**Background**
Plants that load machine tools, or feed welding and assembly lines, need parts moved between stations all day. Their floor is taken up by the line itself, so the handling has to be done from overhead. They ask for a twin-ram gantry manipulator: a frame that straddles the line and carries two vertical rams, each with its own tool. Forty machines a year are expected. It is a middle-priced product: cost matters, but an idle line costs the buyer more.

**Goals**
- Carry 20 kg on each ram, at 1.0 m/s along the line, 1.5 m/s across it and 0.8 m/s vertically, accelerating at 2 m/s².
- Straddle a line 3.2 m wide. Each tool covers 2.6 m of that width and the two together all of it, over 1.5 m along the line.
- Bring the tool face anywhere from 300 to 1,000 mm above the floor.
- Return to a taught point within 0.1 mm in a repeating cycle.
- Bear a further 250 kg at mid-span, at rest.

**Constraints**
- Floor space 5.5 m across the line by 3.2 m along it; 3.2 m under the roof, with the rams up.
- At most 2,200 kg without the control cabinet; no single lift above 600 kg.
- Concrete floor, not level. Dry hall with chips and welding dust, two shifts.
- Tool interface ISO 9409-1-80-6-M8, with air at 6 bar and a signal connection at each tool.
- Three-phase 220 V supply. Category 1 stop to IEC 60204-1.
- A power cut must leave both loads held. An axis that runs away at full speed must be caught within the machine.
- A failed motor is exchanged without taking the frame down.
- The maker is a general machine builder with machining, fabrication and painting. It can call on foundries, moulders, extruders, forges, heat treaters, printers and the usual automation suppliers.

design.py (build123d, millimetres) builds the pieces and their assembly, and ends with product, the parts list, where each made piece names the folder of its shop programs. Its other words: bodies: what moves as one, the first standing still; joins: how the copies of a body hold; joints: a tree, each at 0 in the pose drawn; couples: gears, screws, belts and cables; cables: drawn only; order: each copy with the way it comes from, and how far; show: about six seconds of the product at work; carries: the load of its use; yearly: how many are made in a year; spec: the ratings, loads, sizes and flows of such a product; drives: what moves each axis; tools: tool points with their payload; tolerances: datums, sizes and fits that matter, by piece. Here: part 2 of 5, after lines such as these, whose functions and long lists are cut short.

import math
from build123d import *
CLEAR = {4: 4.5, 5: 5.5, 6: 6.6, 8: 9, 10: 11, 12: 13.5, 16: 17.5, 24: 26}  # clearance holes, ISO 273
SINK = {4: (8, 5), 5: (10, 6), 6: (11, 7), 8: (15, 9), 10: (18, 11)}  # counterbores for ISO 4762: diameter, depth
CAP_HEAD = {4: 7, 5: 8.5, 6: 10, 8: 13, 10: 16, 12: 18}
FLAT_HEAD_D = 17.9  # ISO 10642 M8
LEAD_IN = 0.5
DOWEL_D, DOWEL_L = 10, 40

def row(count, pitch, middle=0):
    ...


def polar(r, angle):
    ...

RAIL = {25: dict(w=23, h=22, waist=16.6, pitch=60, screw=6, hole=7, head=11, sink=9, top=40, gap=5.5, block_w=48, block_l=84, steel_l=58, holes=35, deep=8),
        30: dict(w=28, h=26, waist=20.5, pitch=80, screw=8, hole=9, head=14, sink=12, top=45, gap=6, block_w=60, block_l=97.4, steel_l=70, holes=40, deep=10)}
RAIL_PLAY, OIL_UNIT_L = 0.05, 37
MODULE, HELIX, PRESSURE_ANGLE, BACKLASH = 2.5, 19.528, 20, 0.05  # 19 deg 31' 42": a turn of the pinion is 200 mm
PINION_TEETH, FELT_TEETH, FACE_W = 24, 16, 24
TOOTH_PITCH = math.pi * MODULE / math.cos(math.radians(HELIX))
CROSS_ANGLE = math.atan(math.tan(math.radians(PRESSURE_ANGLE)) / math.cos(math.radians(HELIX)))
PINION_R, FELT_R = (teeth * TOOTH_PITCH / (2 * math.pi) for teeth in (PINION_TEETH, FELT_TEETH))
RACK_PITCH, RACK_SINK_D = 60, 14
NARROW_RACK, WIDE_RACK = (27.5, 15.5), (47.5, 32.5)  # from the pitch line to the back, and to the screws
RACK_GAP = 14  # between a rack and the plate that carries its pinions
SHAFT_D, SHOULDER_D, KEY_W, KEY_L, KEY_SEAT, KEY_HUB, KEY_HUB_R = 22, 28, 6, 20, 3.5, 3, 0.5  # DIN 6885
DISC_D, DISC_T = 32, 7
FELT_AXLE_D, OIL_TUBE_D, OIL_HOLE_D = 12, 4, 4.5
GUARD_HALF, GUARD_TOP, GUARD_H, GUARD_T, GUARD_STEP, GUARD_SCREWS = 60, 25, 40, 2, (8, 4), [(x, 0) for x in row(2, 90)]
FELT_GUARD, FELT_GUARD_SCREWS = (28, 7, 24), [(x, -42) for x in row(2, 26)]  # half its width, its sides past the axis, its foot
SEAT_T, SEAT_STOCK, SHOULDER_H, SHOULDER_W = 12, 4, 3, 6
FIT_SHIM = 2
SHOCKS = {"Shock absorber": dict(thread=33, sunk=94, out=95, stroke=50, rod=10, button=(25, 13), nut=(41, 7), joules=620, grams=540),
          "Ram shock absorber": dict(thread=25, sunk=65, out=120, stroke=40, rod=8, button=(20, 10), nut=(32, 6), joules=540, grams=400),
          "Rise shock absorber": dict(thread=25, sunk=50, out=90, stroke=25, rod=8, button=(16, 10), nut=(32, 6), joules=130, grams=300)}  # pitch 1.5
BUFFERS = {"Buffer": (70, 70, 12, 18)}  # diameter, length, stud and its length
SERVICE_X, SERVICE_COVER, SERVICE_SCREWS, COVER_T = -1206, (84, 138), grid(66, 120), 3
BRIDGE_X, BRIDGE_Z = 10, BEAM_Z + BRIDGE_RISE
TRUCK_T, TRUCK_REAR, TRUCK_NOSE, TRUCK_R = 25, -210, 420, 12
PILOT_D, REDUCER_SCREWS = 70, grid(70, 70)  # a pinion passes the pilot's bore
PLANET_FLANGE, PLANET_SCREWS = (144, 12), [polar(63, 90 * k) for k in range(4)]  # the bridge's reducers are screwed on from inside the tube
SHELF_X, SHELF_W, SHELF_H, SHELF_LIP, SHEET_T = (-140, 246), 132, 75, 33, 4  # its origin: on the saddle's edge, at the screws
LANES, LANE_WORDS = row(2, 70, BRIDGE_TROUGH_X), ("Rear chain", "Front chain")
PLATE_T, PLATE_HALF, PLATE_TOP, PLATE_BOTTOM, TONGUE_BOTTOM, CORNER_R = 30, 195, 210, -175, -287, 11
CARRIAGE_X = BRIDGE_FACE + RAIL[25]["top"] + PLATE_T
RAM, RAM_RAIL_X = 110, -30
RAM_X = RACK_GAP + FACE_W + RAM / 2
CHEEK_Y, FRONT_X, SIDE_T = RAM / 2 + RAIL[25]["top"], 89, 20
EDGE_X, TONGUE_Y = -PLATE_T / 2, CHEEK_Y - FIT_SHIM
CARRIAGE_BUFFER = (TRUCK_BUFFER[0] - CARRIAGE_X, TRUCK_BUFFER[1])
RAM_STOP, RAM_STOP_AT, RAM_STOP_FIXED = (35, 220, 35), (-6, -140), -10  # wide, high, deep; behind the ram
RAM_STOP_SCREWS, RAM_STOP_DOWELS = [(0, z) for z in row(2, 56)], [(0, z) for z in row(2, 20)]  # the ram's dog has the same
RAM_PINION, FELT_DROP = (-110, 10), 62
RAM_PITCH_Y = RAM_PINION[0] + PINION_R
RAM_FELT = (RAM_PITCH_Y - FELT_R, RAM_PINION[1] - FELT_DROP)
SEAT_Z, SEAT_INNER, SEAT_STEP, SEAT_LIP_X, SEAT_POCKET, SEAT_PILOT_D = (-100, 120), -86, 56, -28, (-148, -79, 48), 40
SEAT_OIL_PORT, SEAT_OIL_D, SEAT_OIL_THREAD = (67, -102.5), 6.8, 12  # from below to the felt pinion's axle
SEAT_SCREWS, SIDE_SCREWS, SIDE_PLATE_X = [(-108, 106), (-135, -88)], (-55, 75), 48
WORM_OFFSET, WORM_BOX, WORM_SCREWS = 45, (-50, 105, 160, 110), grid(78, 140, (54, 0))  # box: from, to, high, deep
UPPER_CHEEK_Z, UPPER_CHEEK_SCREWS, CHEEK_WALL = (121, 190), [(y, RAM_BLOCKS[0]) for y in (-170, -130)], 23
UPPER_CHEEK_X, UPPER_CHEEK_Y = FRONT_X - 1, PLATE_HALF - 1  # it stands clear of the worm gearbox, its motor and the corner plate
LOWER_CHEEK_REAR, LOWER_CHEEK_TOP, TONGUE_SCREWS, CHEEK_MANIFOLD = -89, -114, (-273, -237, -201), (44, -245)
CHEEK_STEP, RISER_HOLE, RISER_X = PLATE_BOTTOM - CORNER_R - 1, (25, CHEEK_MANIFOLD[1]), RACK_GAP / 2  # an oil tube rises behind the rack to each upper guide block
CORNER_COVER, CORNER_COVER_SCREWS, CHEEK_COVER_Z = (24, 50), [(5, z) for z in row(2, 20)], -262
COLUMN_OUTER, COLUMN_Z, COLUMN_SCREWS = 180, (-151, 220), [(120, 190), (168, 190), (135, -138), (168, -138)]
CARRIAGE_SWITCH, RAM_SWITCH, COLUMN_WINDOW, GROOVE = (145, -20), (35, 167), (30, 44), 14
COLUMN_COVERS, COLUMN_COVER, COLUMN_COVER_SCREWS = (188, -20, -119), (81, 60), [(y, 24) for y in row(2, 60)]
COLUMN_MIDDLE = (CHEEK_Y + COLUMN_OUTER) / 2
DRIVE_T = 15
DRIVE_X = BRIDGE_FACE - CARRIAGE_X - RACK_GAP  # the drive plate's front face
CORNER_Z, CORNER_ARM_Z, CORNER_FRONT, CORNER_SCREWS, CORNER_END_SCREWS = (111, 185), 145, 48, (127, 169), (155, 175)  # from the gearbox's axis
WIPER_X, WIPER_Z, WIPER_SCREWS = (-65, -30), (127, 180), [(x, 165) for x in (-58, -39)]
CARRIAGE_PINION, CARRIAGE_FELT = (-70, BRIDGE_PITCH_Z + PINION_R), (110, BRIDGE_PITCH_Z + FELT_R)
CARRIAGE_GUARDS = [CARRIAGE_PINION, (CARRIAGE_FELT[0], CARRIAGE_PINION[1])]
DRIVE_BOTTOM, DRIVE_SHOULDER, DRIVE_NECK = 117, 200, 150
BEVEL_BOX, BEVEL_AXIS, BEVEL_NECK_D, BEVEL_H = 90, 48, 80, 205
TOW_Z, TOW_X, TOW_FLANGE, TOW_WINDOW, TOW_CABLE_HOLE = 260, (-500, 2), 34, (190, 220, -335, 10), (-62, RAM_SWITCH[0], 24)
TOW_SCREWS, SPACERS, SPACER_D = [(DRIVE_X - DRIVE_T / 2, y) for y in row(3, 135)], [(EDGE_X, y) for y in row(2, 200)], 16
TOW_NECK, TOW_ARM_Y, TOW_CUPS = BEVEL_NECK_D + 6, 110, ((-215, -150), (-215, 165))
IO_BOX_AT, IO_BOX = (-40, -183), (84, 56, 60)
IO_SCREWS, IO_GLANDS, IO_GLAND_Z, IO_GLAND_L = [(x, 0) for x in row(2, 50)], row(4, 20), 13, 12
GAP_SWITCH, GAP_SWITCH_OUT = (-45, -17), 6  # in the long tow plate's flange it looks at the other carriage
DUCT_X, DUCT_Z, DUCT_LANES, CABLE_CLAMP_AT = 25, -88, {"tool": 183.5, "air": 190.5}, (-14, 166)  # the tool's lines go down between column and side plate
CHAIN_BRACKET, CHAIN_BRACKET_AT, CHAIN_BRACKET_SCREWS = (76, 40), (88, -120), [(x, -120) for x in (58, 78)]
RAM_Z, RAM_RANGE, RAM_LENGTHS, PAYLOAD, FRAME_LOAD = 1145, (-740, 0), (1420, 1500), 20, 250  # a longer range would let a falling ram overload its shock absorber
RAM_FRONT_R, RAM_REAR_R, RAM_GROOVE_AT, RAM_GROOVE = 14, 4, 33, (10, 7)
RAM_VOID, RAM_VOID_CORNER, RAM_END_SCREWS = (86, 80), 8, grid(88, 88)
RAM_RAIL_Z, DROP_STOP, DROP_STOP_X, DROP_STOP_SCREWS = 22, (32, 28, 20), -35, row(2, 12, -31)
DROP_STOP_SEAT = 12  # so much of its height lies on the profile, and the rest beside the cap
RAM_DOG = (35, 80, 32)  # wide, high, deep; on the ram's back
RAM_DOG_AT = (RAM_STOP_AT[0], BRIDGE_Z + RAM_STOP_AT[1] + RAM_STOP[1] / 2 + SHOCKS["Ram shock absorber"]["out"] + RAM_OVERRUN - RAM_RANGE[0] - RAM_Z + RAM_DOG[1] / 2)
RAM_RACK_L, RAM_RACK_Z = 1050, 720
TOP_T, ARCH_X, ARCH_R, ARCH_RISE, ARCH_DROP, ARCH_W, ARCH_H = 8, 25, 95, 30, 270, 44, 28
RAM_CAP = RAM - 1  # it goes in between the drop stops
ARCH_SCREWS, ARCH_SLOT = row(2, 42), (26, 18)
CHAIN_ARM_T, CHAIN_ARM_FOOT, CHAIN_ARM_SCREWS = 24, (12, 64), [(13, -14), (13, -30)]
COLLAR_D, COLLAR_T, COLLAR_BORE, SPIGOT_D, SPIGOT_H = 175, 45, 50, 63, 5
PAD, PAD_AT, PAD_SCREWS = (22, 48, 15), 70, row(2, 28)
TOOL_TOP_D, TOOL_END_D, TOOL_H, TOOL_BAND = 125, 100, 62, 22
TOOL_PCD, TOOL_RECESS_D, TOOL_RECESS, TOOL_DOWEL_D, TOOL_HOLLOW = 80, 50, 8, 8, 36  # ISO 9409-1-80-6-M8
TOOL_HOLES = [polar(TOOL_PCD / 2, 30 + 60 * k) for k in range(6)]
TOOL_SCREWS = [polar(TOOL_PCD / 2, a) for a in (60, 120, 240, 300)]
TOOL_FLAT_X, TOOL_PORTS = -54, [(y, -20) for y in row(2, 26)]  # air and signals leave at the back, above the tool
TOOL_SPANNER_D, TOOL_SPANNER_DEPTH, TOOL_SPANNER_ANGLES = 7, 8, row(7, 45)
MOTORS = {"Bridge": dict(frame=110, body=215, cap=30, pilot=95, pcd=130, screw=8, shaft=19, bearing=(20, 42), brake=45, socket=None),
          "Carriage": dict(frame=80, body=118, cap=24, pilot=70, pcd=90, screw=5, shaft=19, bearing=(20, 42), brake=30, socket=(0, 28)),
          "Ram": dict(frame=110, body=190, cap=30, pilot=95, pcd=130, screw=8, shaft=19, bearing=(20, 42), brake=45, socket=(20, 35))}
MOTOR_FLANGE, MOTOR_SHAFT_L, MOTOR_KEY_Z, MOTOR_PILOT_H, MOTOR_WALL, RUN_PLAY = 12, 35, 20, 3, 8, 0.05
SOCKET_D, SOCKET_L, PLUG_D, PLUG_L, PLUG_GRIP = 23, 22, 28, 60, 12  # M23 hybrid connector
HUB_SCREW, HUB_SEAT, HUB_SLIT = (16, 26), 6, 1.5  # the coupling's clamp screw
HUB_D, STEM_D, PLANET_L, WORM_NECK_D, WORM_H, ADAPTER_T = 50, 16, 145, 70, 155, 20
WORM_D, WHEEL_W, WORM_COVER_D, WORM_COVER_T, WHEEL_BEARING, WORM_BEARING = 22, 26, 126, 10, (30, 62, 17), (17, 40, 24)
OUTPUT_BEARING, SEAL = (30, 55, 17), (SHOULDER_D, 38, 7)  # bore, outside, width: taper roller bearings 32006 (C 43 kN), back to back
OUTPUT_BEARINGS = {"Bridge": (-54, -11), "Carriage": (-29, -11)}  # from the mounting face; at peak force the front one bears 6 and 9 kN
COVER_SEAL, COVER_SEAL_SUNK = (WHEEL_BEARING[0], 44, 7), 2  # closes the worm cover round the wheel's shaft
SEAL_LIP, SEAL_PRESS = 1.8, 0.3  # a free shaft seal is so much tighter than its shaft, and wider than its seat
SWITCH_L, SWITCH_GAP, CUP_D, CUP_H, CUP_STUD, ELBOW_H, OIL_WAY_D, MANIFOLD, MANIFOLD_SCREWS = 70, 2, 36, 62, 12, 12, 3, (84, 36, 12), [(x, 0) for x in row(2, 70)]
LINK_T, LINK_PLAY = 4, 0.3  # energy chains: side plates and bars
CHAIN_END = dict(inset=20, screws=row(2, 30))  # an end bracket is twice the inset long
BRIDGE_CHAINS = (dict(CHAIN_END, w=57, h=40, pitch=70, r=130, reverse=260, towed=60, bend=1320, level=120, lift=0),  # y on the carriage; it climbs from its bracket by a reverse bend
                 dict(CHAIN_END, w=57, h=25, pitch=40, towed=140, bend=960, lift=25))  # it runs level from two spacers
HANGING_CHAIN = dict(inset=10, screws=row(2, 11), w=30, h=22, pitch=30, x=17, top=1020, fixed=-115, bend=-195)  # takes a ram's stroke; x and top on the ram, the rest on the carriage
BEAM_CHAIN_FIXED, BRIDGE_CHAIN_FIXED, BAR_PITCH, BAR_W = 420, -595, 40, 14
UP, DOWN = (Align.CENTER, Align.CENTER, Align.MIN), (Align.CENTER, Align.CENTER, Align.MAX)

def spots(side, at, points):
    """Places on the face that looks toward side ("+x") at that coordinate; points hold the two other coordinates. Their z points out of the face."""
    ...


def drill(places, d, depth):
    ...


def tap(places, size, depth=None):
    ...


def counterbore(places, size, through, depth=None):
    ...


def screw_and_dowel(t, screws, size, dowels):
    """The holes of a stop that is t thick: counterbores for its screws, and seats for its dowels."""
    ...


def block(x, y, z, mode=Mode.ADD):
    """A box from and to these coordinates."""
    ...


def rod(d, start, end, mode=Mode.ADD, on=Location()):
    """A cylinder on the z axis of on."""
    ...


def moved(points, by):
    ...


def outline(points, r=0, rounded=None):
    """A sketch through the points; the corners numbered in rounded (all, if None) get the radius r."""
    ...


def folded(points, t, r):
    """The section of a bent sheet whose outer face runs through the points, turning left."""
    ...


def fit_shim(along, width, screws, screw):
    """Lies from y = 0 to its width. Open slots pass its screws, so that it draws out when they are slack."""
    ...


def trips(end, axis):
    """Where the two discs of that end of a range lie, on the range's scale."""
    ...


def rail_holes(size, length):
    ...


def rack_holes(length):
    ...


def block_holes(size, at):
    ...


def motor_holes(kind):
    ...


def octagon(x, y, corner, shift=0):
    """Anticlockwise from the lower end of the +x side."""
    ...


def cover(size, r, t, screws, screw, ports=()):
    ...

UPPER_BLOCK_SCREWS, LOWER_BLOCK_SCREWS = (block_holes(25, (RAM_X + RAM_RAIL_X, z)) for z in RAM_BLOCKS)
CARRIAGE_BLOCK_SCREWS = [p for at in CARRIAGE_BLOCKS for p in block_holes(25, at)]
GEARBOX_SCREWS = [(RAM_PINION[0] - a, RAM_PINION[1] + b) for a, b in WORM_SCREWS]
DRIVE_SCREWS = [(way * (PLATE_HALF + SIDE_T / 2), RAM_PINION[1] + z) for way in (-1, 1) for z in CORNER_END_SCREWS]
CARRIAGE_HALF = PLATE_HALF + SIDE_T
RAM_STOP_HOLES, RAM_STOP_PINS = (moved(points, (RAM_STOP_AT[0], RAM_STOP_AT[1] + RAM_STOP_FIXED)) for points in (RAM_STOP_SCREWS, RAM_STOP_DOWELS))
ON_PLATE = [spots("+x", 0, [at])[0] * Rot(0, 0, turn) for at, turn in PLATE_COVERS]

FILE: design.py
def make_carriage_plate():
    half = [(TONGUE_Y, TONGUE_BOTTOM), (TONGUE_Y, PLATE_BOTTOM), (PLATE_HALF, PLATE_BOTTOM), (PLATE_HALF, PLATE_TOP)]
    with BuildPart() as plate:
        extrude(Plane.YZ * outline(half + [(-y, z) for y, z in half[::-1]], CORNER_R, (1, 6)), -PLATE_T)
        counterbore(spots("+x", 0, CARRIAGE_BLOCK_SCREWS), 6, PLATE_T)
        tap(spots("+x", 0, SEAT_SCREWS + UPPER_CHEEK_SCREWS + COLUMN_SCREWS), 8, PLATE_T)
        tap(spots("+x", 0, RAM_STOP_HOLES), 10, PLATE_T)
        drill(spots("+x", 0, RAM_STOP_PINS), DOWEL_D, PLATE_T)
        tap([at * Pos(p) for at in ON_PLATE for p in CORNER_COVER_SCREWS], 4)
        tap(spots("+x", 0, [CARRIAGE_SWITCH, RAM_SWITCH]), 12, PLATE_T)
        for side, way in (("-y", -1), ("+y", 1)):
            tap(spots(side, way * PLATE_HALF, [(EDGE_X, z) for z in (*SIDE_SCREWS, *(RAM_PINION[1] + up * z for up in (-1, 1) for z in CORNER_SCREWS))]), 8, 20)
            tap(spots(side, way * TONGUE_Y, [(EDGE_X, z) for z in TONGUE_SCREWS]), 8)
        tap(spots("+z", PLATE_TOP, SPACERS), 8)
    return plate.part


def make_ram_stop():
    """The ram's dog lands on a shock absorber in its top, with up to 16 kN; the collar's rear pad rises to another under it. Its origin lies on the plate's face, y up."""
    _, high, deep = RAM_STOP
    with BuildPart() as bar:
        Box(*RAM_STOP, align=UP)
        screw_and_dowel(deep, moved(RAM_STOP_SCREWS, (0, RAM_STOP_FIXED)), 10, moved(RAM_STOP_DOWELS, (0, RAM_STOP_FIXED)))
        for side, way, name in (("+y", 1, "Ram shock absorber"), ("-y", -1, "Rise shock absorber")):
            tap(spots(side, way * high / 2, [(0, deep / 2)]), SHOCKS[name]["thread"], SHOCKS[name]["sunk"] + 6)
    return bar.part


def make_gearbox_seat():
    low, high = SEAT_Z
    pocket_y, pocket_low, pocket_high = SEAT_POCKET
    floor = 2 * RACK_GAP + FACE_W
    with BuildPart() as seat:
        extrude(Plane.YZ * outline([(-CARRIAGE_HALF, low), (SEAT_INNER, low), (SEAT_INNER, SEAT_STEP), (-CHEEK_Y - 1, SEAT_STEP + 10), (-CHEEK_Y - 1, high), (-CARRIAGE_HALF, high)], CORNER_R, (3,)), FRONT_X)
        block((SEAT_LIP_X, 0), (-CARRIAGE_HALF, -PLATE_HALF - FIT_SHIM), SEAT_Z)
        extrude(Plane.YZ * outline([(pocket_y, pocket_low), (0, pocket_low), (0, pocket_high), (pocket_y, pocket_high)], CORNER_R), floor, mode=Mode.SUBTRACT)
        drill(spots("+x", FRONT_X, [RAM_PINION]), SEAT_PILOT_D, FRONT_X - floor)
        tap(spots("+x", FRONT_X, GEARBOX_SCREWS), 8)
        tap(spots("-x", floor, [RAM_FELT]), 8, 22)
        tap(spots("-z", low, [SEAT_OIL_PORT]), 8, SEAT_OIL_THREAD)
        drill(spots("-z", low, [SEAT_OIL_PORT]), SEAT_OIL_D, RAM_FELT[1] - low)
        counterbore(spots("+x", FRONT_X, SEAT_SCREWS), 8, FRONT_X)
        counterbore(spots("-y", -CARRIAGE_HALF, [(EDGE_X, z) for z in SIDE_SCREWS]), 8, SIDE_T)
    return seat.part


def make_seat_shim():
    return fit_shim(SEAT_Z, -SEAT_LIP_X, [(z, EDGE_X - SEAT_LIP_X) for z in SIDE_SCREWS], 8)


def make_cheek_shim():
    return fit_shim((TONGUE_BOTTOM, CHEEK_STEP), PLATE_T, [(z, PLATE_T / 2) for z in TONGUE_SCREWS], 8)


def make_upper_cheek():
    width = UPPER_CHEEK_Y - CHEEK_Y
    with BuildPart() as cheek:
        block((0, UPPER_CHEEK_X), (-UPPER_CHEEK_Y, -CHEEK_Y), UPPER_CHEEK_Z)
        counterbore(spots("+x", UPPER_CHEEK_X, UPPER_CHEEK_SCREWS), 8, UPPER_CHEEK_X)
        counterbore(spots("-y", -UPPER_CHEEK_Y, UPPER_BLOCK_SCREWS), 6, width, width - CHEEK_WALL)
    return cheek.part


def make_lower_cheek():
    """Bolted to either edge of the plate's tongue."""
    with BuildPart() as cheek:
        extrude(outline([(LOWER_CHEEK_REAR, TONGUE_BOTTOM), (FRONT_X, TONGUE_BOTTOM), (FRONT_X, LOWER_CHEEK_TOP), (CORNER_R / 2, LOWER_CHEEK_TOP), (CORNER_R / 2, CHEEK_STEP), (LOWER_CHEEK_REAR, CHEEK_STEP)], CORNER_R, (4,)), CHEEK_WALL)
        drill(spots("+z", CHEEK_WALL, [(EDGE_X, z) for z in TONGUE_SCREWS] + [RISER_HOLE]), CLEAR[8], CHEEK_WALL)
        drill(spots("+z", CHEEK_WALL, LOWER_BLOCK_SCREWS), CLEAR[6], CHEEK_WALL)
        tap(spots("+z", CHEEK_WALL, moved(MANIFOLD_SCREWS, CHEEK_MANIFOLD)), 5, CHEEK_WALL)
        drill(spots("+z", CHEEK_WALL, [CHEEK_MANIFOLD]), OIL_HOLE_D, CHEEK_WALL)
        tap(spots("+x", FRONT_X, [(CHEEK_COVER_Z + z, CHEEK_WALL / 2) for _, z in CORNER_COVER_SCREWS]), 4)
    return cheek.part


def make_guide_column():
    low, high = COLUMN_Z
    notch_y, notch_z, width = CHEEK_Y + CHEEK_WALL + 4, LOWER_CHEEK_TOP + 4, COLUMN_OUTER - CHEEK_Y
    y, z = CARRIAGE_SWITCH
    with BuildPart() as column:
        extrude(Plane.YZ * outline([(notch_y, low), (COLUMN_OUTER, low), (COLUMN_OUTER, high), (CHEEK_Y, high), (CHEEK_Y, notch_z), (notch_y, notch_z)], CORNER_R, (5,)), FRONT_X)
        with BuildSketch(Plane.YZ):
            with Locations(CARRIAGE_SWITCH):
                RectangleRounded(*COLUMN_WINDOW, CORNER_R)
        extrude(amount=FRONT_X, mode=Mode.SUBTRACT)
        block((0, GROOVE), (y - GROOVE / 2, y + GROOVE / 2), (z, high), Mode.SUBTRACT)
        counterbore(spots("+x", FRONT_X, COLUMN_SCREWS), 8, FRONT_X)
        counterbore(spots("+y", COLUMN_OUTER, UPPER_BLOCK_SCREWS), 6, width, width - CHEEK_WALL)
        tap(spots("+x", FRONT_X, [p for at in COLUMN_COVERS for p in moved(COLUMN_COVER_SCREWS, (COLUMN_MIDDLE, at))]), 4)
        tap(spots("+y", COLUMN_OUTER, CHAIN_BRACKET_SCREWS), 5)
    return column.part


def make_column_cover():
    return cover(COLUMN_COVER, 3, COVER_T, COLUMN_COVER_SCREWS, 4)


def make_corner_cover():
    return cover(CORNER_COVER, 3, COVER_T, CORNER_COVER_SCREWS, 4)


def make_chain_bracket():
    """On the column's outer face it holds the hanging chain's fixed end. Its origin lies in its middle, y up."""
    (x, z), chain = CHAIN_BRACKET_AT, HANGING_CHAIN
    ends = [(5, (RAM_X + chain["x"] + across - x, chain["fixed"] - chain["inset"] - z)) for across in chain["screws"]]
    return cover(CHAIN_BRACKET, 3, SHEET_T, moved(CHAIN_BRACKET_SCREWS, (-x, -z)), 5, ends)


def make_side_plate():
    with BuildPart() as plate:
        block((SEAT_LIP_X, SIDE_PLATE_X), (0, SIDE_T), SEAT_Z)
        counterbore(spots("+y", SIDE_T, [(EDGE_X, z) for z in SIDE_SCREWS]), 8, SIDE_T)
        tap(spots("+y", SIDE_T, [CARRIAGE_BUFFER]), BUFFERS["Buffer"][2], SIDE_T)
    return plate.part


def make_corner_plate():
    """Reaches over the rack or under the lower rail; the upper two carry the drive plate."""
    low, high = CORNER_Z
    with BuildPart() as plate:
        extrude(outline([(-PLATE_T, low), (CORNER_FRONT, low), (CORNER_FRONT, high), (DRIVE_X, high), (DRIVE_X, CORNER_ARM_Z), (-PLATE_T, CORNER_ARM_Z)], CORNER_R, (5,)), SIDE_T / 2, both=True)
        drill(spots("+z", SIDE_T / 2, [(EDGE_X, z) for z in CORNER_SCREWS]), CLEAR[8], SIDE_T)
        tap(spots("+z", SIDE_T / 2, WIPER_SCREWS), 5, SIDE_T)
        tap(spots("-x", DRIVE_X, [(z, 0) for z in CORNER_END_SCREWS]), 6)
    return plate.part


def make_wiper():
    """Pushes chips ahead of the carriage; it runs clear of rack and rail."""
    with BuildPart() as wiper:
        block(WIPER_X, WIPER_Z, (-COVER_T / 2, COVER_T / 2))
        fillet(wiper.edges().filter_by(Axis.Z), 3)
        drill(spots("+z", COVER_T / 2, WIPER_SCREWS), CLEAR[5], COVER_T)
    return wiper.part


def make_drive_plate():
    half = [(CARRIAGE_HALF, DRIVE_BOTTOM), (CARRIAGE_HALF, DRIVE_SHOULDER), (DRIVE_NECK, TOW_Z)]
    with BuildPart() as plate:
        extrude(Plane.YZ * outline(half + [(-y, z) for y, z in half[::-1]]), -DRIVE_T)
        drill(spots("+x", 0, [CARRIAGE_PINION]), PILOT_D, DRIVE_T)
        drill(spots("+x", 0, moved(REDUCER_SCREWS, CARRIAGE_PINION)), CLEAR[8], DRIVE_T)
        drill(spots("+x", 0, DRIVE_SCREWS), CLEAR[6], DRIVE_T)
        tap(spots("+x", 0, [CARRIAGE_FELT]), 8, DRIVE_T)
        tap(spots("+x", 0, [p for at in CARRIAGE_GUARDS for p in moved(GUARD_SCREWS, at)]), 5, DRIVE_T)
        tap(spots("+z", TOW_Z, moved(TOW_SCREWS, (-DRIVE_X, 0))), 6)
    return plate.part


CARRIAGE_MOTOR_AT = (DRIVE_X - DRIVE_T - BEVEL_AXIS, CARRIAGE_PINION[0])


def tow_chain_screws(k):
    return [(LANES[k] - CARRIAGE_X + x, BRIDGE_CHAINS[k]["towed"] + CHAIN_END["inset"]) for x in CHAIN_END["screws"]]


def tow_plate(k):
    """Tows the chain of lane k: the long plate by a tongue, the short one by an arm along its far edge."""
    rear, front = TOW_X
    towed = BRIDGE_CHAINS[k]["towed"]
    with BuildPart() as plate:
        extrude(Plane.YZ.offset(rear) * folded([(CARRIAGE_HALF, SHEET_T - TOW_FLANGE), (CARRIAGE_HALF, SHEET_T), (-CARRIAGE_HALF, SHEET_T), (-CARRIAGE_HALF, SHEET_T - TOW_FLANGE)], SHEET_T, SHEET_T), front - rear, dir=(1, 0, 0))
        if k == 0:
            block((LANES[0] - CARRIAGE_X - 33, rear), (-towed, 2 * towed), (0, SHEET_T))
        with BuildSketch():
            if k == 0:
                with Locations(TOW_WINDOW[2:]):
                    RectangleRounded(*TOW_WINDOW[:2], 12)
                with Locations(CARRIAGE_MOTOR_AT):
                    RectangleRounded(TOW_NECK, TOW_NECK, 5)
            else:
                with Locations((CARRIAGE_MOTOR_AT[0] + TOW_NECK / 2, TOW_ARM_Y)):
                    RectangleRounded(-rear, -rear, 12, align=(Align.MAX, Align.MAX))
            with Locations(TOW_CABLE_HOLE[:2]):
                Circle(TOW_CABLE_HOLE[2] / 2)
        extrude(amount=TOW_FLANGE, both=True, mode=Mode.SUBTRACT)
        for points, size in ((TOW_SCREWS, 6), (SPACERS + [TOW_CUPS[k]], 8), (moved(IO_SCREWS, IO_BOX_AT) + tow_chain_screws(k) + [CABLE_CLAMP_AT], 5)):
            drill(spots("+z", SHEET_T, points), CLEAR[size], SHEET_T)
        if k == 0:
            tap(spots("+y", CARRIAGE_HALF, [GAP_SWITCH]), 12, SHEET_T)
    return plate.part


def make_long_tow_plate():
    return tow_plate(0)


def make_short_tow_plate():
    return tow_plate(1)


# ================================================================ ram
RAM_RACK_EDGE, RAM_RACK_Y = (RAM_PITCH_Y + size for size in WIDE_RACK)
RAM_RAIL_EDGE = RAM_RAIL_X + RAIL[25]["w"] / 2
RAM_TRIPS = [(RAM_SWITCH[0], BRIDGE_Z + RAM_SWITCH[1] - RAM_Z - z) for end in RAM_RANGE for z in trips(end, "Ram")]
RAM_DOG_PINS = moved(RAM_STOP_DOWELS, RAM_DOG_AT)


def ram_rail(length):
    """The length of a ram's rails and the height of their middle."""
    rail = length - RAM_RAIL_Z - DROP_STOP_SEAT
    return rail, RAM_RAIL_Z + rail / 2


def ram_section():
    """As extruded, with a pad for each rail and one for the rack."""
    half, corner = RAM / 2, RAM_REAR_R - RAM / 2
    with BuildSketch() as section:
        Rectangle(RAM, RAM)
        fillet(section.vertices().group_by(Axis.X)[-1], RAM_FRONT_R)
        fillet(section.vertices().group_by(Axis.X)[0], RAM_REAR_R)
        with Locations((corner, 0)):
            Rectangle(RAM_RAIL_EDGE + SHOULDER_W - corner, RAM + 2 * SHOULDER_H, align=(Align.MIN, Align.CENTER))
        with Locations((-half, corner)):
            Rectangle(SHOULDER_H, RAM_RACK_EDGE + SHOULDER_W - corner, align=(Align.MAX, Align.MIN))
        with Locations(*[(half, y) for y in row(2, 2 * RAM_GROOVE_AT)]):
            RectangleRounded(2 * RAM_GROOVE[1], RAM_GROOVE[0], 2, mode=Mode.SUBTRACT)
        with Locations(*[(RAM_GROOVE_AT, y) for y in row(2, RAM)]):
            RectangleRounded(RAM_GROOVE[0], 2 * RAM_GROOVE[1], 2, mode=Mode.SUBTRACT)
        Polygon(*octagon(*RAM_VOID, RAM_VOID_CORNER), align=None, mode=Mode.SUBTRACT)
    return section.sketch


def ram_profile(length):
    half, side_wall, rear_wall = RAM / 2, (RAM - RAM_VOID[1]) / 2, (RAM - RAM_VOID[0]) / 2
    rail, middle = ram_rail(length)
    with BuildPart() as profile:
        extrude(ram_section(), length, dir=(0, 0, 1))
        block((-RAM, -half), (-RAM, RAM_RACK_EDGE), (0, length), Mode.SUBTRACT)
        for side, y in (("-y", -half), ("+y", half)):
            block((-RAM, RAM_RAIL_EDGE), (y, 2 * y), (0, length), Mode.SUBTRACT)
            tap(spots(side, y, [(RAM_RAIL_X, middle + z) for z in rail_holes(25, rail)]), 6, side_wall)
            tap(spots(side, y, [(x, length - DROP_STOP_SEAT / 2) for x in DROP_STOP_SCREWS]), 6, side_wall + RAM_VOID_CORNER)
        tap(spots("+y", half, moved(CHAIN_ARM_SCREWS, (0, length - ARCH_DROP - CHAIN_ARM_T))), 6, side_wall)
        tap(spots("-x", -half, [(RAM_RACK_Y, RAM_RACK_Z + z) for z in rack_holes(RAM_RACK_L)]), 8, 19)
        tap(spots("-x", -half, RAM_TRIPS), 8, rear_wall + RAM_VOID_CORNER)
        tap(spots("-x", -half, moved(RAM_STOP_SCREWS, RAM_DOG_AT)), 8, rear_wall)
        drill(spots("-x", -half, RAM_DOG_PINS), DOWEL_D, rear_wall)
        tap(spots("+y", half, [(HANGING_CHAIN["x"] + x, HANGING_CHAIN["top"]) for x in HANGING_CHAIN["screws"]]), 5, side_wall)
        tap(spots("-z", 0, RAM_END_SCREWS), 8)
        tap(spots("+z", length, RAM_END_SCREWS), 5)
    return profile.part


def make_short_ram_profile():
    return ram_profile(RAM_LENGTHS[0])


def make_long_ram_profile():
    return ram_profile(RAM_LENGTHS[1])


def make_ram_dog():
    with BuildPart() as dog:
        Box(*RAM_DOG, align=UP)
        screw_and_dowel(RAM_DOG[2], RAM_STOP_SCREWS, 8, RAM_STOP_DOWELS)
    return dog.part


def make_drop_stop():
    """Keeps a rail in its guide blocks while the ram is built and hung; in use the shock absorber ends the stroke at least 72 mm before it."""
    w, t, h = DROP_STOP
    with BuildPart() as stop:
        Box(w, h, t, align=UP)
        drill(spots("+z", t, [(x - DROP_STOP_X, (DROP_STOP_SEAT - h) / 2) for x in DROP_STOP_SCREWS]), CLEAR[6], t)
    return stop.part


def make_ram_cap():
    with BuildPart() as cap:
        with BuildSketch() as plan:
            Rectangle(RAM_CAP, RAM_CAP)
            fillet(plan.vertices().group_by(Axis.X)[-1], RAM_FRONT_R)
            fillet(plan.vertices().group_by(Axis.X)[0], RAM_REAR_R)
            with Locations((ARCH_X, 0)):
                RectangleRounded(*ARCH_SLOT, 6, mode=Mode.SUBTRACT)
        extrude(amount=TOP_T)
        drill(spots("+z", TOP_T, RAM_END_SCREWS), CLEAR[5], TOP_T)
        tap(spots("+z", TOP_T, [(ARCH_X, y) for y in ARCH_SCREWS]), 5, TOP_T)
    return cap.part


def make_chain_arm():
    """Holds the far end of the ram's chain. Its origin lies on the ram's axis, level with its top."""
    root, tip, (foot_t, foot_h) = RAM / 2, 2 * ARCH_R + 30, CHAIN_ARM_FOOT
    with BuildPart() as arm:
        extrude(Plane.YZ.offset(ARCH_X - ARCH_W / 2) * outline([(root, 0), (root, -foot_h), (root + foot_t, -foot_h), (root + foot_t, -CHAIN_ARM_T), (tip, -CHAIN_ARM_T), (tip, 0)], 8.5, (3,)), ARCH_W)
        drill(spots("+y", root + foot_t, moved(CHAIN_ARM_SCREWS, (0, -CHAIN_ARM_T))), CLEAR[6], foot_t)
        drill(spots("+z", 0, [(ARCH_X, 2 * ARCH_R)]), ARCH_SLOT[0] - 2, CHAIN_ARM_T)
        tap(spots("+z", 0, [(ARCH_X, 2 * ARCH_R + y) for y in ARCH_SCREWS]), 5)
    return arm.part


PADS = [Rot(0, 0, 90 * k) * Pos(PAD_AT, 0, 0) for k in range(4)]


def make_collar():
    with BuildPart() as collar:
        rod(COLLAR_D, -COLLAR_T, 0)
        chamfer(collar.edges().filter_by(GeomType.CIRCLE), 3)
        rod(COLLAR_BORE, -COLLAR_T, 0, Mode.SUBTRACT)
        rod(SPIGOT_D, -COLLAR_T, SPIGOT_H + 1 - COLLAR_T, Mode.SUBTRACT)
        counterbore(spots("-z", -COLLAR_T, RAM_END_SCREWS), 8, COLLAR_T, 14)
        tap(spots("-z", -COLLAR_T, TOOL_SCREWS), 6)
        tap([pad * Pos(0, y, 0) for pad in PADS for y in PAD_SCREWS], 5)
    return collar.part


def make_collar_pad():
    with BuildPart() as pad:
        Box(*PAD, align=UP)
        counterbore(spots("+z", PAD[2], [(0, y) for y in PAD_SCREWS]), 5, PAD[2])
    return pad.part


def make_tool_flange():
    """Its lower face is that of ISO 9409-1-80-6-M8."""
    top, end, spigot, recess, web_z = TOOL_TOP_D / 2, TOOL_END_D / 2, SPIGOT_D / 2 - 0.02, TOOL_RECESS_D / 2, TOOL_RECESS - TOOL_H
    with BuildPart() as flange:
        with BuildSketch(Plane.XZ):
            Polygon((0, web_z), (recess, web_z), (recess, LEAD_IN - TOOL_H), (recess + LEAD_IN, -TOOL_H), (end, -TOOL_H), (end, web_z), (top, -TOOL_BAND), (top, 0), (spigot, 0), (spigot, SPIGOT_H - LEAD_IN),
                    (spigot - LEAD_IN, SPIGOT_H), (recess, SPIGOT_H), (recess, -TOOL_HOLLOW), (0, -TOOL_HOLLOW), align=None)
        revolve(axis=Axis.Z)
        tap(spots("-z", -TOOL_H, TOOL_HOLES), 8, 20)
        drill(spots("-z", -TOOL_H, [(TOOL_PCD / 2, 0)]), TOOL_DOWEL_D, 12)
        counterbore(spots("-z", -TOOL_H, TOOL_SCREWS), 6, TOOL_H, 24)
        block((-top, TOOL_FLAT_X), (-top, top), (-TOOL_H, 0), Mode.SUBTRACT)
        tap(spots("-x", TOOL_FLAT_X, TOOL_PORTS), 16, -TOOL_FLAT_X)
        drill([Rot(0, 0, angle) * spots("+x", top, [(0, -TOOL_BAND / 2)])[0] for angle in TOOL_SPANNER_ANGLES], TOOL_SPANNER_D, TOOL_SPANNER_DEPTH)
    return flange.part

# ================================================================ pinions and racks
def helical_wheel(teeth, backlash):
    """A right-hand involute wheel about z, with a tooth on +x at half its width."""
    pitch_r = teeth * TOOTH_PITCH / (2 * math.pi)
    base_r, tip_r, root_r = pitch_r * math.cos(CROSS_ANGLE), pitch_r + MODULE, pitch_r - 1.25 * MODULE
    twist = math.degrees(FACE_W * math.tan(math.radians(HELIX)) / pitch_r)

    def flank(r, middle, way):
        angle = math.acos(min(1, base_r / r))
        half = (TOOTH_PITCH / 2 - backlash) / (2 * pitch_r) + math.tan(CROSS_ANGLE) - CROSS_ANGLE - math.tan(angle) + angle
        return polar(r, middle + way * math.degrees(half))

    with BuildSketch(Plane.XY.offset(-FACE_W / 2)) as section:
        with BuildLine():
            for k in range(teeth):
                middle = 360 * k / teeth - twist / 2
                for way in (-1, 1):
                    Line(flank(root_r, middle, way), flank(base_r, middle, way))
                    Spline([flank(base_r + (tip_r - base_r) * i / 4, middle, way) for i in range(5)])
                RadiusArc(flank(tip_r, middle, -1), flank(tip_r, middle, 1), -tip_r)
                RadiusArc(flank(root_r, middle, 1), flank(root_r, middle + 360 / teeth, -1), -root_r)
        make_face()
    return Solid.extrude_linear_with_rotation(section.sketch.face(), (0, 0, 0), (0, 0, FACE_W), twist)


def make_pinion():
    with BuildPart() as pinion:
        add(helical_wheel(PINION_TEETH, BACKLASH))
        Hole(SHAFT_D / 2)
        chamfer(pinion.edges().filter_by(GeomType.CIRCLE).filter_by(lambda e: abs(e.radius - SHAFT_D / 2) < 0.01), LEAD_IN)
        with BuildSketch():
            RectangleRounded(SHAFT_D / 2 + KEY_HUB, KEY_W, KEY_HUB_R, align=(Align.MIN, Align.CENTER))
        extrude(amount=FACE_W / 2, both=True, mode=Mode.SUBTRACT)
    return pinion.part


def make_pinion_guard():
    """Three walls round a pinion, open toward the rack (+y). Its foot is notched to pass the pinion and the reducer's screws."""
    flat, notch, heads, (step_w, step_h) = GUARD_HALF - 2 * GUARD_T, math.ceil(PINION_R + MODULE) + 1, (26, 44), GUARD_STEP
    side = [(notch, GUARD_TOP), (notch, -heads[0]), (heads[1], -heads[0]), (heads[1], -heads[1])]
    foot = [(flat, -flat), (flat, GUARD_TOP), *side]
    wall, relieved = folded([(flat - GUARD_T, 0), (GUARD_HALF, 0), (GUARD_HALF, GUARD_H)], GUARD_T, GUARD_T), flat - GUARD_T
    with BuildPart() as guard:
        extrude(outline(foot + [(-x, y) for x, y in foot[::-1]]), GUARD_T)
        for way in (-1, 1):
            extrude(Plane((0, -relieved, 0), x_dir=(way, 0, 0), z_dir=(0, -way, 0)) * wall, relieved + GUARD_TOP, dir=(0, 1, 0))
        extrude(Plane((-relieved, 0, 0), x_dir=(0, -1, 0), z_dir=(-1, 0, 0)) * wall, 2 * relieved, dir=(1, 0, 0))
        block((-GUARD_HALF, GUARD_HALF), (GUARD_TOP - step_w, GUARD_TOP), (GUARD_H - step_h, GUARD_H), Mode.SUBTRACT)  # clears the rack's seat
        drill(spots("+z", GUARD_T, GUARD_SCREWS), CLEAR[5], GUARD_T)
    return guard.part


def make_felt_guard():
    """Three walls round a truck's felt pinion, open toward the rack (+y), narrow enough to stand beside the buffer block."""
    (half, top, foot), relief = FELT_GUARD, 3 * GUARD_T
    with BuildPart() as guard:
        extrude(Plane.XY.offset(relief) * folded([(-half, top), (-half, -half), (half, -half), (half, top)], GUARD_T, GUARD_T), GUARD_H - relief, dir=(0, 0, 1))
        extrude(Plane.YZ * folded([(-half - foot, 0), (GUARD_T - half, 0), (GUARD_T - half, relief)], GUARD_T, GUARD_T), half - relief, both=True)
        drill(spots("+z", GUARD_T, FELT_GUARD_SCREWS), CLEAR[5], GUARD_T)
    return guard.part


def make_end_disc():
    """Holds a pinion on its shaft; the limit switches sense the same disc."""
    with BuildPart() as disc:
        rod(DISC_D, 0, DISC_T)
        chamfer(disc.edges().filter_by(GeomType.CIRCLE).sort_by(Axis.Z)[-1], 1)
        with Locations((0, 0, DISC_T)):
            CounterSinkHole(CLEAR[8] / 2, FLAT_HEAD_D / 2, counter_sink_angle=90)
    return disc.part


def rack(length, size):
    """Left-handed, along x, teeth toward +y, with a gap at the origin, which lies on the pitch line. Butted lengths are drawn as one"""
    back, screws = size
    lean, slant, count = math.tan(CROSS_ANGLE), math.radians(HELIX), int(length / 2 / TOOTH_PITCH) + 3
    gap = [(-TOOTH_PITCH / 4 - MODULE * lean, MODULE), (-TOOTH_PITCH / 4 + 1.25 * MODULE * lean, -1.25 * MODULE)]
    gap += [(-x, y) for x, y in gap[::-1]]
    teeth = [(x + k * TOOTH_PITCH - FACE_W / 2 * math.tan(slant), y) for k in range(-count, count + 1) for x, y in gap]
    with BuildPart() as bar:
        with BuildSketch(Plane.XY.offset(-FACE_W / 2)):
            Polygon((teeth[-1][0], -back), *teeth[::-1], (teeth[0][0], -back), align=None)
        extrude(amount=FACE_W / math.cos(slant), dir=(math.sin(slant), 0, math.cos(slant)))
        Box(length, 4 * back, 2 * FACE_W, mode=Mode.INTERSECT)
        with Locations(*[(x, -screws, FACE_W / 2) for x in rack_holes(length)]):
            CounterBoreHole(CLEAR[8] / 2, RACK_SINK_D / 2, SINK[8][1], FACE_W)
    return bar.part


def make_felt_pinion():
    with BuildPart() as wheel:
        add(helical_wheel(FELT_TEETH, 0.15))
        Hole(FELT_AXLE_D / 2 + RUN_PLAY)
    return wheel.part


def make_felt_axle():
    half = FACE_W / 2
    with BuildPart() as axle:
        rod(8, -half - RACK_GAP - 12, -half - RACK_GAP)
        with BuildSketch(Plane.XY.offset(-half - RACK_GAP)):
            RegularPolygon(17 / 2, 6, major_radius=False)
        extrude(amount=RACK_GAP - 0.1)
        rod(FELT_AXLE_D, -half - 1, half + 1)
        rod(18, half + 0.1, half + 3)
        rod(OIL_WAY_D, -half - RACK_GAP - 12, OIL_WAY_D, Mode.SUBTRACT)
        drill(spots("-z", -half - RACK_GAP - 12, [(0, 0)]), OIL_TUBE_D, 8)
        drill(spots("+x", FELT_AXLE_D / 2, [(0, 0)]), OIL_WAY_D - 1, FELT_AXLE_D)
    return axle.part


# ================================================================ profile rails
def rail_section(size, play):
    s = RAIL[size]
    w, n, h = s["w"] / 2 + play, s["waist"] / 2 + play, s["h"]
    half = [(w, -play), (w, h * 0.45), (n, h * 0.58), (n, h * 0.68), (w, h * 0.8), (w, h * 0.95 + play), (w - h * 0.05, h + play)]
    return Plane.YZ * outline(half + [(-y, z) for y, z in half[::-1]])


def profile_rail(size, length):
    s = RAIL[size]
    with BuildPart() as rail:
        extrude(rail_section(size, 0), length / 2, both=True)
        with Locations(*[(x, 0, s["h"]) for x in rail_holes(size, length)]):
            CounterBoreHole(s["hole"] / 2, s["head"] / 2, s["sink"], s["h"])
    return rail.part


def oil_unit_screws(size, out):
    s = RAIL[size]
    return spots("+x", s["block_l"] / 2 + out, [(y, s["top"] / 2) for y in row(2, s["holes"])])


def guide_block(size):
    s = RAIL[size]
    with BuildPart() as runner:
        with Locations((0, 0, s["gap"])):
            Box(s["steel_l"], s["block_w"], s["top"] - s["gap"], align=UP)
            Box(s["block_l"], s["block_w"] - 1.5, s["top"] - s["gap"] - 1.5, align=UP)
        extrude(rail_section(size, RAIL_PLAY), s["block_l"], both=True, mode=Mode.SUBTRACT)
        tap(spots("+z", s["top"], block_holes(size, (0, 0))), s["screw"], s["deep"])
        tap(oil_unit_screws(size, 0), 4)
    return runner.part


def oil_unit(size):
    """The wiper and oil store on a block's +x end."""
    s = RAIL[size]
    with BuildPart() as unit:
        block((s["block_l"] / 2, s["block_l"] / 2 + OIL_UNIT_L), (1 - s["block_w"] / 2, s["block_w"] / 2 - 1), (s["gap"], s["top"] - 2))
        extrude(rail_section(size, 0.3), s["block_l"], both=True, mode=Mode.SUBTRACT)
        counterbore(oil_unit_screws(size, OIL_UNIT_L), 4, OIL_UNIT_L)
    return unit.part


# ================================================================ servo motors: flange face at z = 0, shaft toward +z
def motor_socket(kind):
    """The foot of the hybrid connector: on the rear end, or on the +x side."""
    m = MOTORS[kind]
    if m["socket"] is None:
        return spots("-z", -m["body"] - m["cap"], [(0, 0)])[0]
    return spots("+x", m["frame"] / 2, [(m["socket"][0], m["socket"][1] - m["body"])])[0]


def motor_inside(kind):
    """Bore of the case, diameter of the rotor, and from where to where the windings reach."""
    m = MOTORS[kind]
    bore = min(m["frame"] - 2 * MOTOR_WALL, m["pcd"] - CAP_HEAD[m["screw"]] - 10)
    return bore, round(bore * 0.55), -MOTOR_FLANGE - 6, MOTOR_FLANGE + 6 - m["body"] + m["brake"]


def motor_bearings(kind):
    """Where the two ball bearings (6004) start; each is as wide as its end shield."""
    return -MOTOR_FLANGE, -MOTORS[kind]["body"]


def motor_case(kind):
    m = MOTORS[kind]
    notch = CAP_HEAD[m["screw"]] / 2 + 1
    bore = motor_inside(kind)[0]
    with BuildPart() as case:
        with BuildSketch():
            RectangleRounded(m["frame"], m["frame"], 6)
        extrude(amount=-m["body"])
        chamfer(case.edges().group_by(Axis.Z)[0], 3)
        with BuildSketch(Plane.XY.offset(-MOTOR_FLANGE)):
            with Locations(*[(x + math.copysign(20 - notch, x), y + math.copysign(20 - notch, y)) for x, y in motor_holes(kind)]):
                RectangleRounded(40, 40, notch)
        extrude(amount=-m["body"], mode=Mode.SUBTRACT)
        rod(m["frame"] * 0.85, -m["body"] - m["cap"], -m["body"])
        fillet(case.edges().sort_by(Axis.Z)[0], 5)
        rod(m["pilot"] - 0.04, 0, MOTOR_PILOT_H)
        rod(SOCKET_D, -2, SOCKET_L, on=motor_socket(kind))
        rod(bore, MOTOR_FLANGE - m["body"], -MOTOR_FLANGE, Mode.SUBTRACT)
        rod(m["frame"] * 0.6, 5 - m["body"] - m["cap"], -m["body"], Mode.SUBTRACT)
        rod(m["shaft"] + 2 * RUN_PLAY, 0, MOTOR_PILOT_H, Mode.SUBTRACT)
        for at in motor_bearings(kind):
            rod(m["bearing"][1], at, at + MOTOR_FLANGE, Mode.SUBTRACT)
        drill(spots("+z", 0, motor_holes(kind)), CLEAR[m["screw"]], MOTOR_FLANGE)
    return case.part


def ring(inner, outer, start, end):
    with BuildPart() as piece:
        rod(outer, start, end)
        rod(inner, start, end, Mode.SUBTRACT)
    return piece.part


def motor_stator(kind):
    bore, rotor, front, rear = motor_inside(kind)
    return ring(rotor + 1, bore, rear, front)


def motor_key(kind):
    """The floor of the shaft's keyway, on -x."""
    return Plane((KEY_SEAT - MOTORS[kind]["shaft"] / 2, 0, MOTOR_KEY_Z), x_dir=(0, 0, 1), z_dir=(-1, 0, 0))


def keyway(floor):
    with BuildSketch(floor) as slot:
        SlotOverall(KEY_L, KEY_W)
    extrude(slot.sketch, KEY_W, mode=Mode.SUBTRACT)


def motor_rotor(kind):
    m = MOTORS[kind]
    _, d, front, rear = motor_inside(kind)
    with BuildPart() as rotor:
        rod(m["shaft"], -m["body"] - 10, MOTOR_SHAFT_L)
        chamfer(rotor.edges().sort_by(Axis.Z)[-1], LEAD_IN)
        rod(d, rear, front)
        for at in motor_bearings(kind):
            rod(m["bearing"][0] - 2 * RUN_PLAY, at + 0.1, at + MOTOR_FLANGE - 0.1)
        for start, end in ((front, -MOTOR_FLANGE - 0.1), (MOTOR_FLANGE + 0.1 - m["body"], MOTOR_FLANGE + 4 - m["body"])):
            rod(m["shaft"] + 8, start, end)
        rod(d + 20, rear - 12, rear - 8)  # the brake's friction disc
        keyway(motor_key(kind))
    return rotor.part


def motor_bearing(kind):
    return ring(*MOTORS[kind]["bearing"], 0, MOTOR_FLANGE)


def motor_encoder(kind):
    m = MOTORS[kind]
    return ring(m["shaft"] + 1, m["frame"] * 0.55, -m["body"] - 14, -m["body"])


def motor_brake(kind):
    bore, d, _, rear = motor_inside(kind)
    start = rear + 5 - MOTORS[kind]["brake"]
    with BuildPart() as brake:
        rod(bore, start, rear - 4)
        rod(MOTORS[kind]["shaft"] + 10, start, rear - 4, Mode.SUBTRACT)
        rod(d + 22, rear - 12.2, rear - 7.8, Mode.SUBTRACT)
    return brake.part


def make_motor_plug():
    with BuildPart() as plug:
        rod(PLUG_D, 0, PLUG_L / 3)
        rod(PLUG_D - 4, PLUG_L / 3, PLUG_L)
        chamfer(plug.edges().sort_by(Axis.Z)[-1], 4)
        rod(SOCKET_D, 0, PLUG_GRIP, Mode.SUBTRACT)
    return plug.part


# ================================================================ reducers: mounting face at z = 0, output toward +z
REACH = {"Bridge": TRUCK_T + RACK_GAP + FACE_W / 2, "Carriage": DRIVE_T + RACK_GAP + FACE_W / 2, "Ram": FRONT_X - RACK_GAP - FACE_W / 2}  # to the pinion's middle
WORM_Z = -WORM_BOX[3] / 2
WHEEL_D = 2 * WORM_OFFSET - WORM_D - 1
MOTOR_SEAT = {"Bridge": Pos(0, 0, -PLANET_L), "Carriage": Plane((0, BEVEL_H, -BEVEL_AXIS), x_dir=(1, 0, 0), z_dir=(0, -1, 0)).location,
              "Ram": Plane((WORM_OFFSET, WORM_H, WORM_Z), x_dir=(0, 0, 1), z_dir=(0, -1, 0)).location}
INPUT_L = {"Bridge": PLANET_L - 68, "Carriage": BEVEL_H - 31, "Ram": WORM_H + 64}
CARRIER = {"Bridge": (66, -85, -55), "Carriage": (60, -BEVEL_AXIS - 8, -BEVEL_AXIS + 18)}  # diameter, from, to
SEAL_AT = {"Bridge": 7, "Carriage": 7, "Ram": -9}


def make_shaft_seal(size=SEAL):
    return ring(size[0] - SEAL_LIP, size[1] + SEAL_PRESS, 0, size[2])


def motor_adapter(kind, neck_d, neck_l):
    """The square flange that takes the motor, the neck under it, and the room for the coupling."""
    m, seat = MOTORS[kind], MOTOR_SEAT[kind]
    with Locations(seat):
        Box(m["frame"], m["frame"], ADAPTER_T, align=UP)
    rod(neck_d, ADAPTER_T, neck_l, on=seat)
    rod(m["pilot"], 0, MOTOR_PILOT_H + 1, Mode.SUBTRACT, seat)
    rod(HUB_D + 0.2, 0, MOTOR_SHAFT_L + 10.1, Mode.SUBTRACT, seat)
    rod(STEM_D + 2 * RUN_PLAY, 0, INPUT_L[kind] + 0.1, Mode.SUBTRACT, seat)
    tap([seat * p for p in spots("-z", 0, motor_holes(kind))], m["screw"], ADAPTER_T)
    drill([seat * p for p in spots("-y", -neck_d / 2, [HUB_SCREW])], SINK[5][0], neck_d / 2)


def output_side(kind):
    """Pilot, output bearing bores and the room for the gears."""
    d, start, end = CARRIER[kind]
    rod(PILOT_D - 0.04, 0, DRIVE_T)
    rod(SHOULDER_D + 2 * RUN_PLAY, end, DRIVE_T, Mode.SUBTRACT)
    rod(d + 2, start - 0.1, end + 0.1, Mode.SUBTRACT)
    rod(OUTPUT_BEARING[0] + 2, end, OUTPUT_BEARINGS[kind][1], Mode.SUBTRACT)
    for at in OUTPUT_BEARINGS[kind]:
        rod(OUTPUT_BEARING[1], at, at + OUTPUT_BEARING[2], Mode.SUBTRACT)
    rod(SEAL[1], SEAL_AT[kind], SEAL_AT[kind] + SEAL[2], Mode.SUBTRACT)


def make_planetary_housing():
    d, t = PLANET_FLANGE
    with BuildPart() as housing:
        rod(d, -t, 0)
        motor_adapter("Bridge", BEVEL_BOX - 2, PLANET_L - t)
        output_side("Bridge")
        drill(spots("+z", 0, PLANET_SCREWS), CLEAR[8], t)
    return housing.part


def make_angle_housing():
    with BuildPart() as housing:
        Box(BEVEL_BOX, BEVEL_BOX, BEVEL_AXIS + BEVEL_BOX / 2, align=DOWN)
        chamfer(housing.edges().group_by(Axis.Z)[0], 8)
        motor_adapter("Carriage", BEVEL_NECK_D - 2, BEVEL_H - BEVEL_BOX / 2)
        output_side("Carriage")
        tap(spots("+z", 0, REDUCER_SCREWS), 8, 18)
    return housing.part


def make_worm_housing():
    start, end, high, deep = WORM_BOX
    seat, wall = MOTOR_SEAT["Ram"], 12
    with BuildPart() as housing:
        block((start, end), (-high / 2, high / 2), (-deep, 0))
        fillet(housing.edges().filter_by(Axis.Z), 6)
        for y in row(7, 17):  # cooling fins
            block((end - 22, end), (y - 6, y + 6), (wall - deep, -wall), Mode.SUBTRACT)
        rod(SEAT_PILOT_D - 0.04, 0, 8)
        motor_adapter("Ram", WORM_NECK_D, WORM_H - high / 2)
        rod(WHEEL_BEARING[1], -deep, -wall, Mode.SUBTRACT)
        rod(WHEEL_D + 8, -deep, WORM_Z + WHEEL_W / 2 + 4, Mode.SUBTRACT)
        rod(SHOULDER_D + 2 * RUN_PLAY, -wall, 8, Mode.SUBTRACT)
        rod(SEAL[1], SEAL_AT["Ram"], SEAL_AT["Ram"] + SEAL[2], Mode.SUBTRACT)
        rod(WORM_D + 6, WORM_H - 40, WORM_H + 40, Mode.SUBTRACT, seat)
        rod(WORM_BEARING[0] + 1, MOTOR_SHAFT_L + 12, WORM_H, Mode.SUBTRACT, seat)
        for at in WORM_BEARINGS:
            rod(WORM_BEARING[1], at, at + WORM_BEARING[2], Mode.SUBTRACT, seat)
        counterbore(spots("-z", -deep, WORM_SCREWS), 8, deep)
        drill(spots("-z", -deep, [(start + 12, y) for y in row(2, 140)]), CLEAR[8], 16)
    return housing.part


WORM_BEARINGS = (WORM_H - 40 - WORM_BEARING[2], WORM_H + 40.2)
WHEEL_BEARINGS = (-12 - WHEEL_BEARING[2], 12 - WORM_BOX[3])


def make_worm_cover():
    """The cover of the rear output bearing."""
    deep = WORM_BOX[3]
    with BuildPart() as lid:
        rod(WORM_COVER_D, -deep - WORM_COVER_T, -deep)
        chamfer(lid.edges().sort_by(Axis.Z)[0], 2)
        rod(WHEEL_D + 8, -deep, WHEEL_BEARINGS[1] + WHEEL_BEARING[2])
        rod(WHEEL_BEARING[1], WHEEL_BEARINGS[1], 0, Mode.SUBTRACT)
        rod(COVER_SEAL[1], -deep - WORM_COVER_T, 0, Mode.SUBTRACT)
        drill(spots("-z", -deep - WORM_COVER_T, [polar(WORM_COVER_D / 2 - 12, 30 + 60 * k) for k in range(6)]), 7, 4)
    return lid.part


def output_shaft(kind):
    """The slow part of a reducer, with its keyway on +x and a tapped end."""
    seat, tip = REACH[kind] - FACE_W / 2, REACH[kind] + FACE_W / 2 - 0.5
    with BuildPart() as shaft:
        rod(SHAFT_D - 0.01, seat, tip)
        chamfer(shaft.edges().sort_by(Axis.Z)[-1], LEAD_IN)
        if kind == "Ram":
            rod(SHOULDER_D, -13, seat)
            rod(WHEEL_BEARING[0] - 2 * RUN_PLAY, -WORM_BOX[3] - WORM_COVER_T, -13)
            rod(WHEEL_BEARING[0] + 8, WHEEL_BEARINGS[1] + WHEEL_BEARING[2] + 0.1, WHEEL_BEARINGS[0] - 0.1)
            rod(WHEEL_D, WORM_Z - WHEEL_W / 2, WORM_Z + WHEEL_W / 2)
            drill(spots("-z", -WORM_BOX[3] - WORM_COVER_T, [(0, 0)]), 12, 10)
        else:
            rod(*CARRIER[kind])
            rod(SHOULDER_D, CARRIER[kind][2], seat)
            rod(OUTPUT_BEARING[0] - 2 * RUN_PLAY, CARRIER[kind][2], OUTPUT_BEARINGS[kind][1] + OUTPUT_BEARING[2] - 0.1)
            if kind == "Bridge":
                rod(STEM_D + 0.4, -PLANET_L, INPUT_L[kind] - PLANET_L + 0.5, Mode.SUBTRACT)  # room for the sun wheel
        keyway(Plane((SHAFT_D / 2 - KEY_SEAT, 0, REACH[kind]), x_dir=(0, 0, 1), z_dir=(1, 0, 0)))
        tap(spots("+z", tip, [(0, 0)]), 8, 19)
    return shaft.part


def input_shaft(kind):
    """The fast part: a slit clamp hub with a keyway for the motor's shaft, and the sun wheel or worm. It lies as the motor does."""
    with BuildPart() as shaft:
        rod(HUB_D, MOTOR_PILOT_H + 3, MOTOR_SHAFT_L + 10)
        rod(STEM_D, MOTOR_SHAFT_L, INPUT_L[kind])
        if kind == "Ram":
            rod(WORM_BEARING[0] - 2 * RUN_PLAY, WORM_BEARINGS[0], INPUT_L[kind])
            rod(WORM_D, WORM_H - 39.9, WORM_H + 40.1)
        rod(MOTORS[kind]["shaft"], 0, MOTOR_SHAFT_L + 1, Mode.SUBTRACT)
        block((0, HUB_D), (-HUB_SLIT / 2, HUB_SLIT / 2), (0, MOTOR_SHAFT_L), Mode.SUBTRACT)
        block((-MOTORS[kind]["shaft"] / 2 - KEY_HUB, 0), (-KEY_W / 2, KEY_W / 2), (0, MOTOR_SHAFT_L), Mode.SUBTRACT)
        counterbore(spots("-y", -HUB_D / 2, [HUB_SCREW]), 5, HUB_D / 2, HUB_D / 2 - HUB_SEAT)
        tap(spots("-y", 0, [HUB_SCREW]), 5, HUB_D / 2)
    return shaft.part


def make_key():
    with BuildPart() as key:
        with BuildSketch():
            SlotOverall(KEY_L, KEY_W)
        extrude(amount=KEY_W)
    return key.part


# ================================================================ energy chains
# Each is drawn as its lying run, which stays in the trough, and its upper run with the bend, which travels
def chain_path(r, bend, start, level=None, reverse=None):
    """The middle line of a travelling run in the XY plane: from its towed end at (0, start) round the bend and down to (bend, 0)."""
    with BuildLine() as path:
        top = (bend, 2 * r)
        if level:
            rise = math.degrees(math.atan2(r - start, bend - level) + math.asin(r / math.hypot(bend - level, r - start)))
            top = moved([polar(r, 90 + rise)], (bend, r))[0]
            FilletPolyline((0, start), (level, start), top, radius=reverse)
        else:
            Line((0, start), top)
        ThreePointArc(top, (bend + r, r), (bend, 0))
    return Wire(path.edges())


def arch_path():
    with BuildLine() as path:
        Line((0, 0), (0, ARCH_RISE))
        ThreePointArc((0, ARCH_RISE), (ARCH_R, ARCH_RISE + ARCH_R), (2 * ARCH_R, ARCH_RISE))
        Line((2 * ARCH_R, ARCH_RISE), (2 * ARCH_R, -ARCH_DROP - TOP_T))
    return Wire(path.edges())


def chain_links(path, w, h, pitch, first=0):
    """Side plates with a window and a joint in each link, and bars inside and outside."""
    count = round((path.length - first) / pitch)
    step = (path.length - first) / count

    def along(distance):
        way = path.tangent_at(distance / path.length)
        return Location(path.position_at(distance / path.length), (0, 0, math.degrees(math.atan2(way.Y, way.X))))

    links, joints = [along(first + step * (k + 0.5)) for k in range(count)], [along(first + step * k) for k in range(1, count)]
    with BuildSketch() as plate:
        for side in (Side.LEFT, Side.RIGHT):
            add(Face(path.offset_2d(h / 2, side=side)))
        with Locations(*links):
            RectangleRounded(step * 0.55, h * 0.45, h * 0.15, mode=Mode.SUBTRACT)
        with Locations(*[p * Pos(0, y) for p in joints for y in row(2, h)]):
            Rectangle(h / 8, h / 5, mode=Mode.SUBTRACT)
    with BuildPart() as chain:
        for z in (-w / 2, w / 2 - LINK_T):
            extrude(Pos(0, 0, z) * plate.sketch, LINK_T, dir=(0, 0, 1))
        with Locations(*[p * Pos(0, y) for p in links for y in row(2, h - 5)]):
            Box(BAR_W, 3, w - LINK_T)
    return chain.part


def travelling_run(path, chain):
    (x, y, _), w, h, inset = path.position_at(0), chain["w"], chain["h"], chain["inset"]
    with BuildPart() as run:
        add(chain_links(path, w, h, chain["pitch"], 2 * inset))
        block((x, x + 2 * inset), (y - h / 2, y - h / 2 + LINK_T), (LINK_T / 2 - w / 2, w / 2 - LINK_T / 2))
        drill(spots("+y", y - h / 2 + LINK_T, [(x + inset, z) for z in chain["screws"]]), CLEAR[5], LINK_T)
    return run.part


def lying_run(length, chain):
    """From its fixed end at the origin along +x; it takes the travelling run between its plates."""
    w, half, top = chain["w"], chain["w"] / 2 + LINK_PLAY, chain["h"] + LINK_T + LINK_PLAY
    bars = [k * BAR_PITCH for k in range(int(length // BAR_PITCH) + 1)]
    with BuildPart() as run:
        for way in (-1, 1):
            block((-BAR_W, length + BAR_W), (way * half, way * (half + LINK_T)), (0, top))
        with Locations(*[(x, 0, 0) for x in bars]):
            Box(BAR_W, 2 * half, LINK_T, align=UP)
        with Locations(*[(x + BAR_PITCH / 2, 0, top) for x in bars[:-1]]):
            Box(3, 2 * w, top, mode=Mode.SUBTRACT)
        drill(spots("+z", LINK_T, [(0, y) for y in chain["screws"]]), CLEAR[5], LINK_T)
    return run.part


def make_ram_chain():
    """Leads the tool's lines from the chain arm over into the ram's top. It rides with the ram; the hanging chain takes the stroke."""
    with BuildPart() as chain:
        add(chain_links(arch_path(), ARCH_W, ARCH_H, 44))
        for x, y in ((0, 0), (2 * ARCH_R, -ARCH_DROP - TOP_T)):
            block((x - 29, x + 29), (y, y + LINK_T), (-ARCH_W / 2, ARCH_W / 2))
            block((x - ARCH_SLOT[1] / 2, x + ARCH_SLOT[1] / 2), (y, y + LINK_T), (-ARCH_SLOT[0] / 2, ARCH_SLOT[0] / 2), Mode.SUBTRACT)
            drill(spots("+y", y + LINK_T, [(x + dx, 0) for dx in ARCH_SCREWS]), CLEAR[5], LINK_T)
    return chain.part
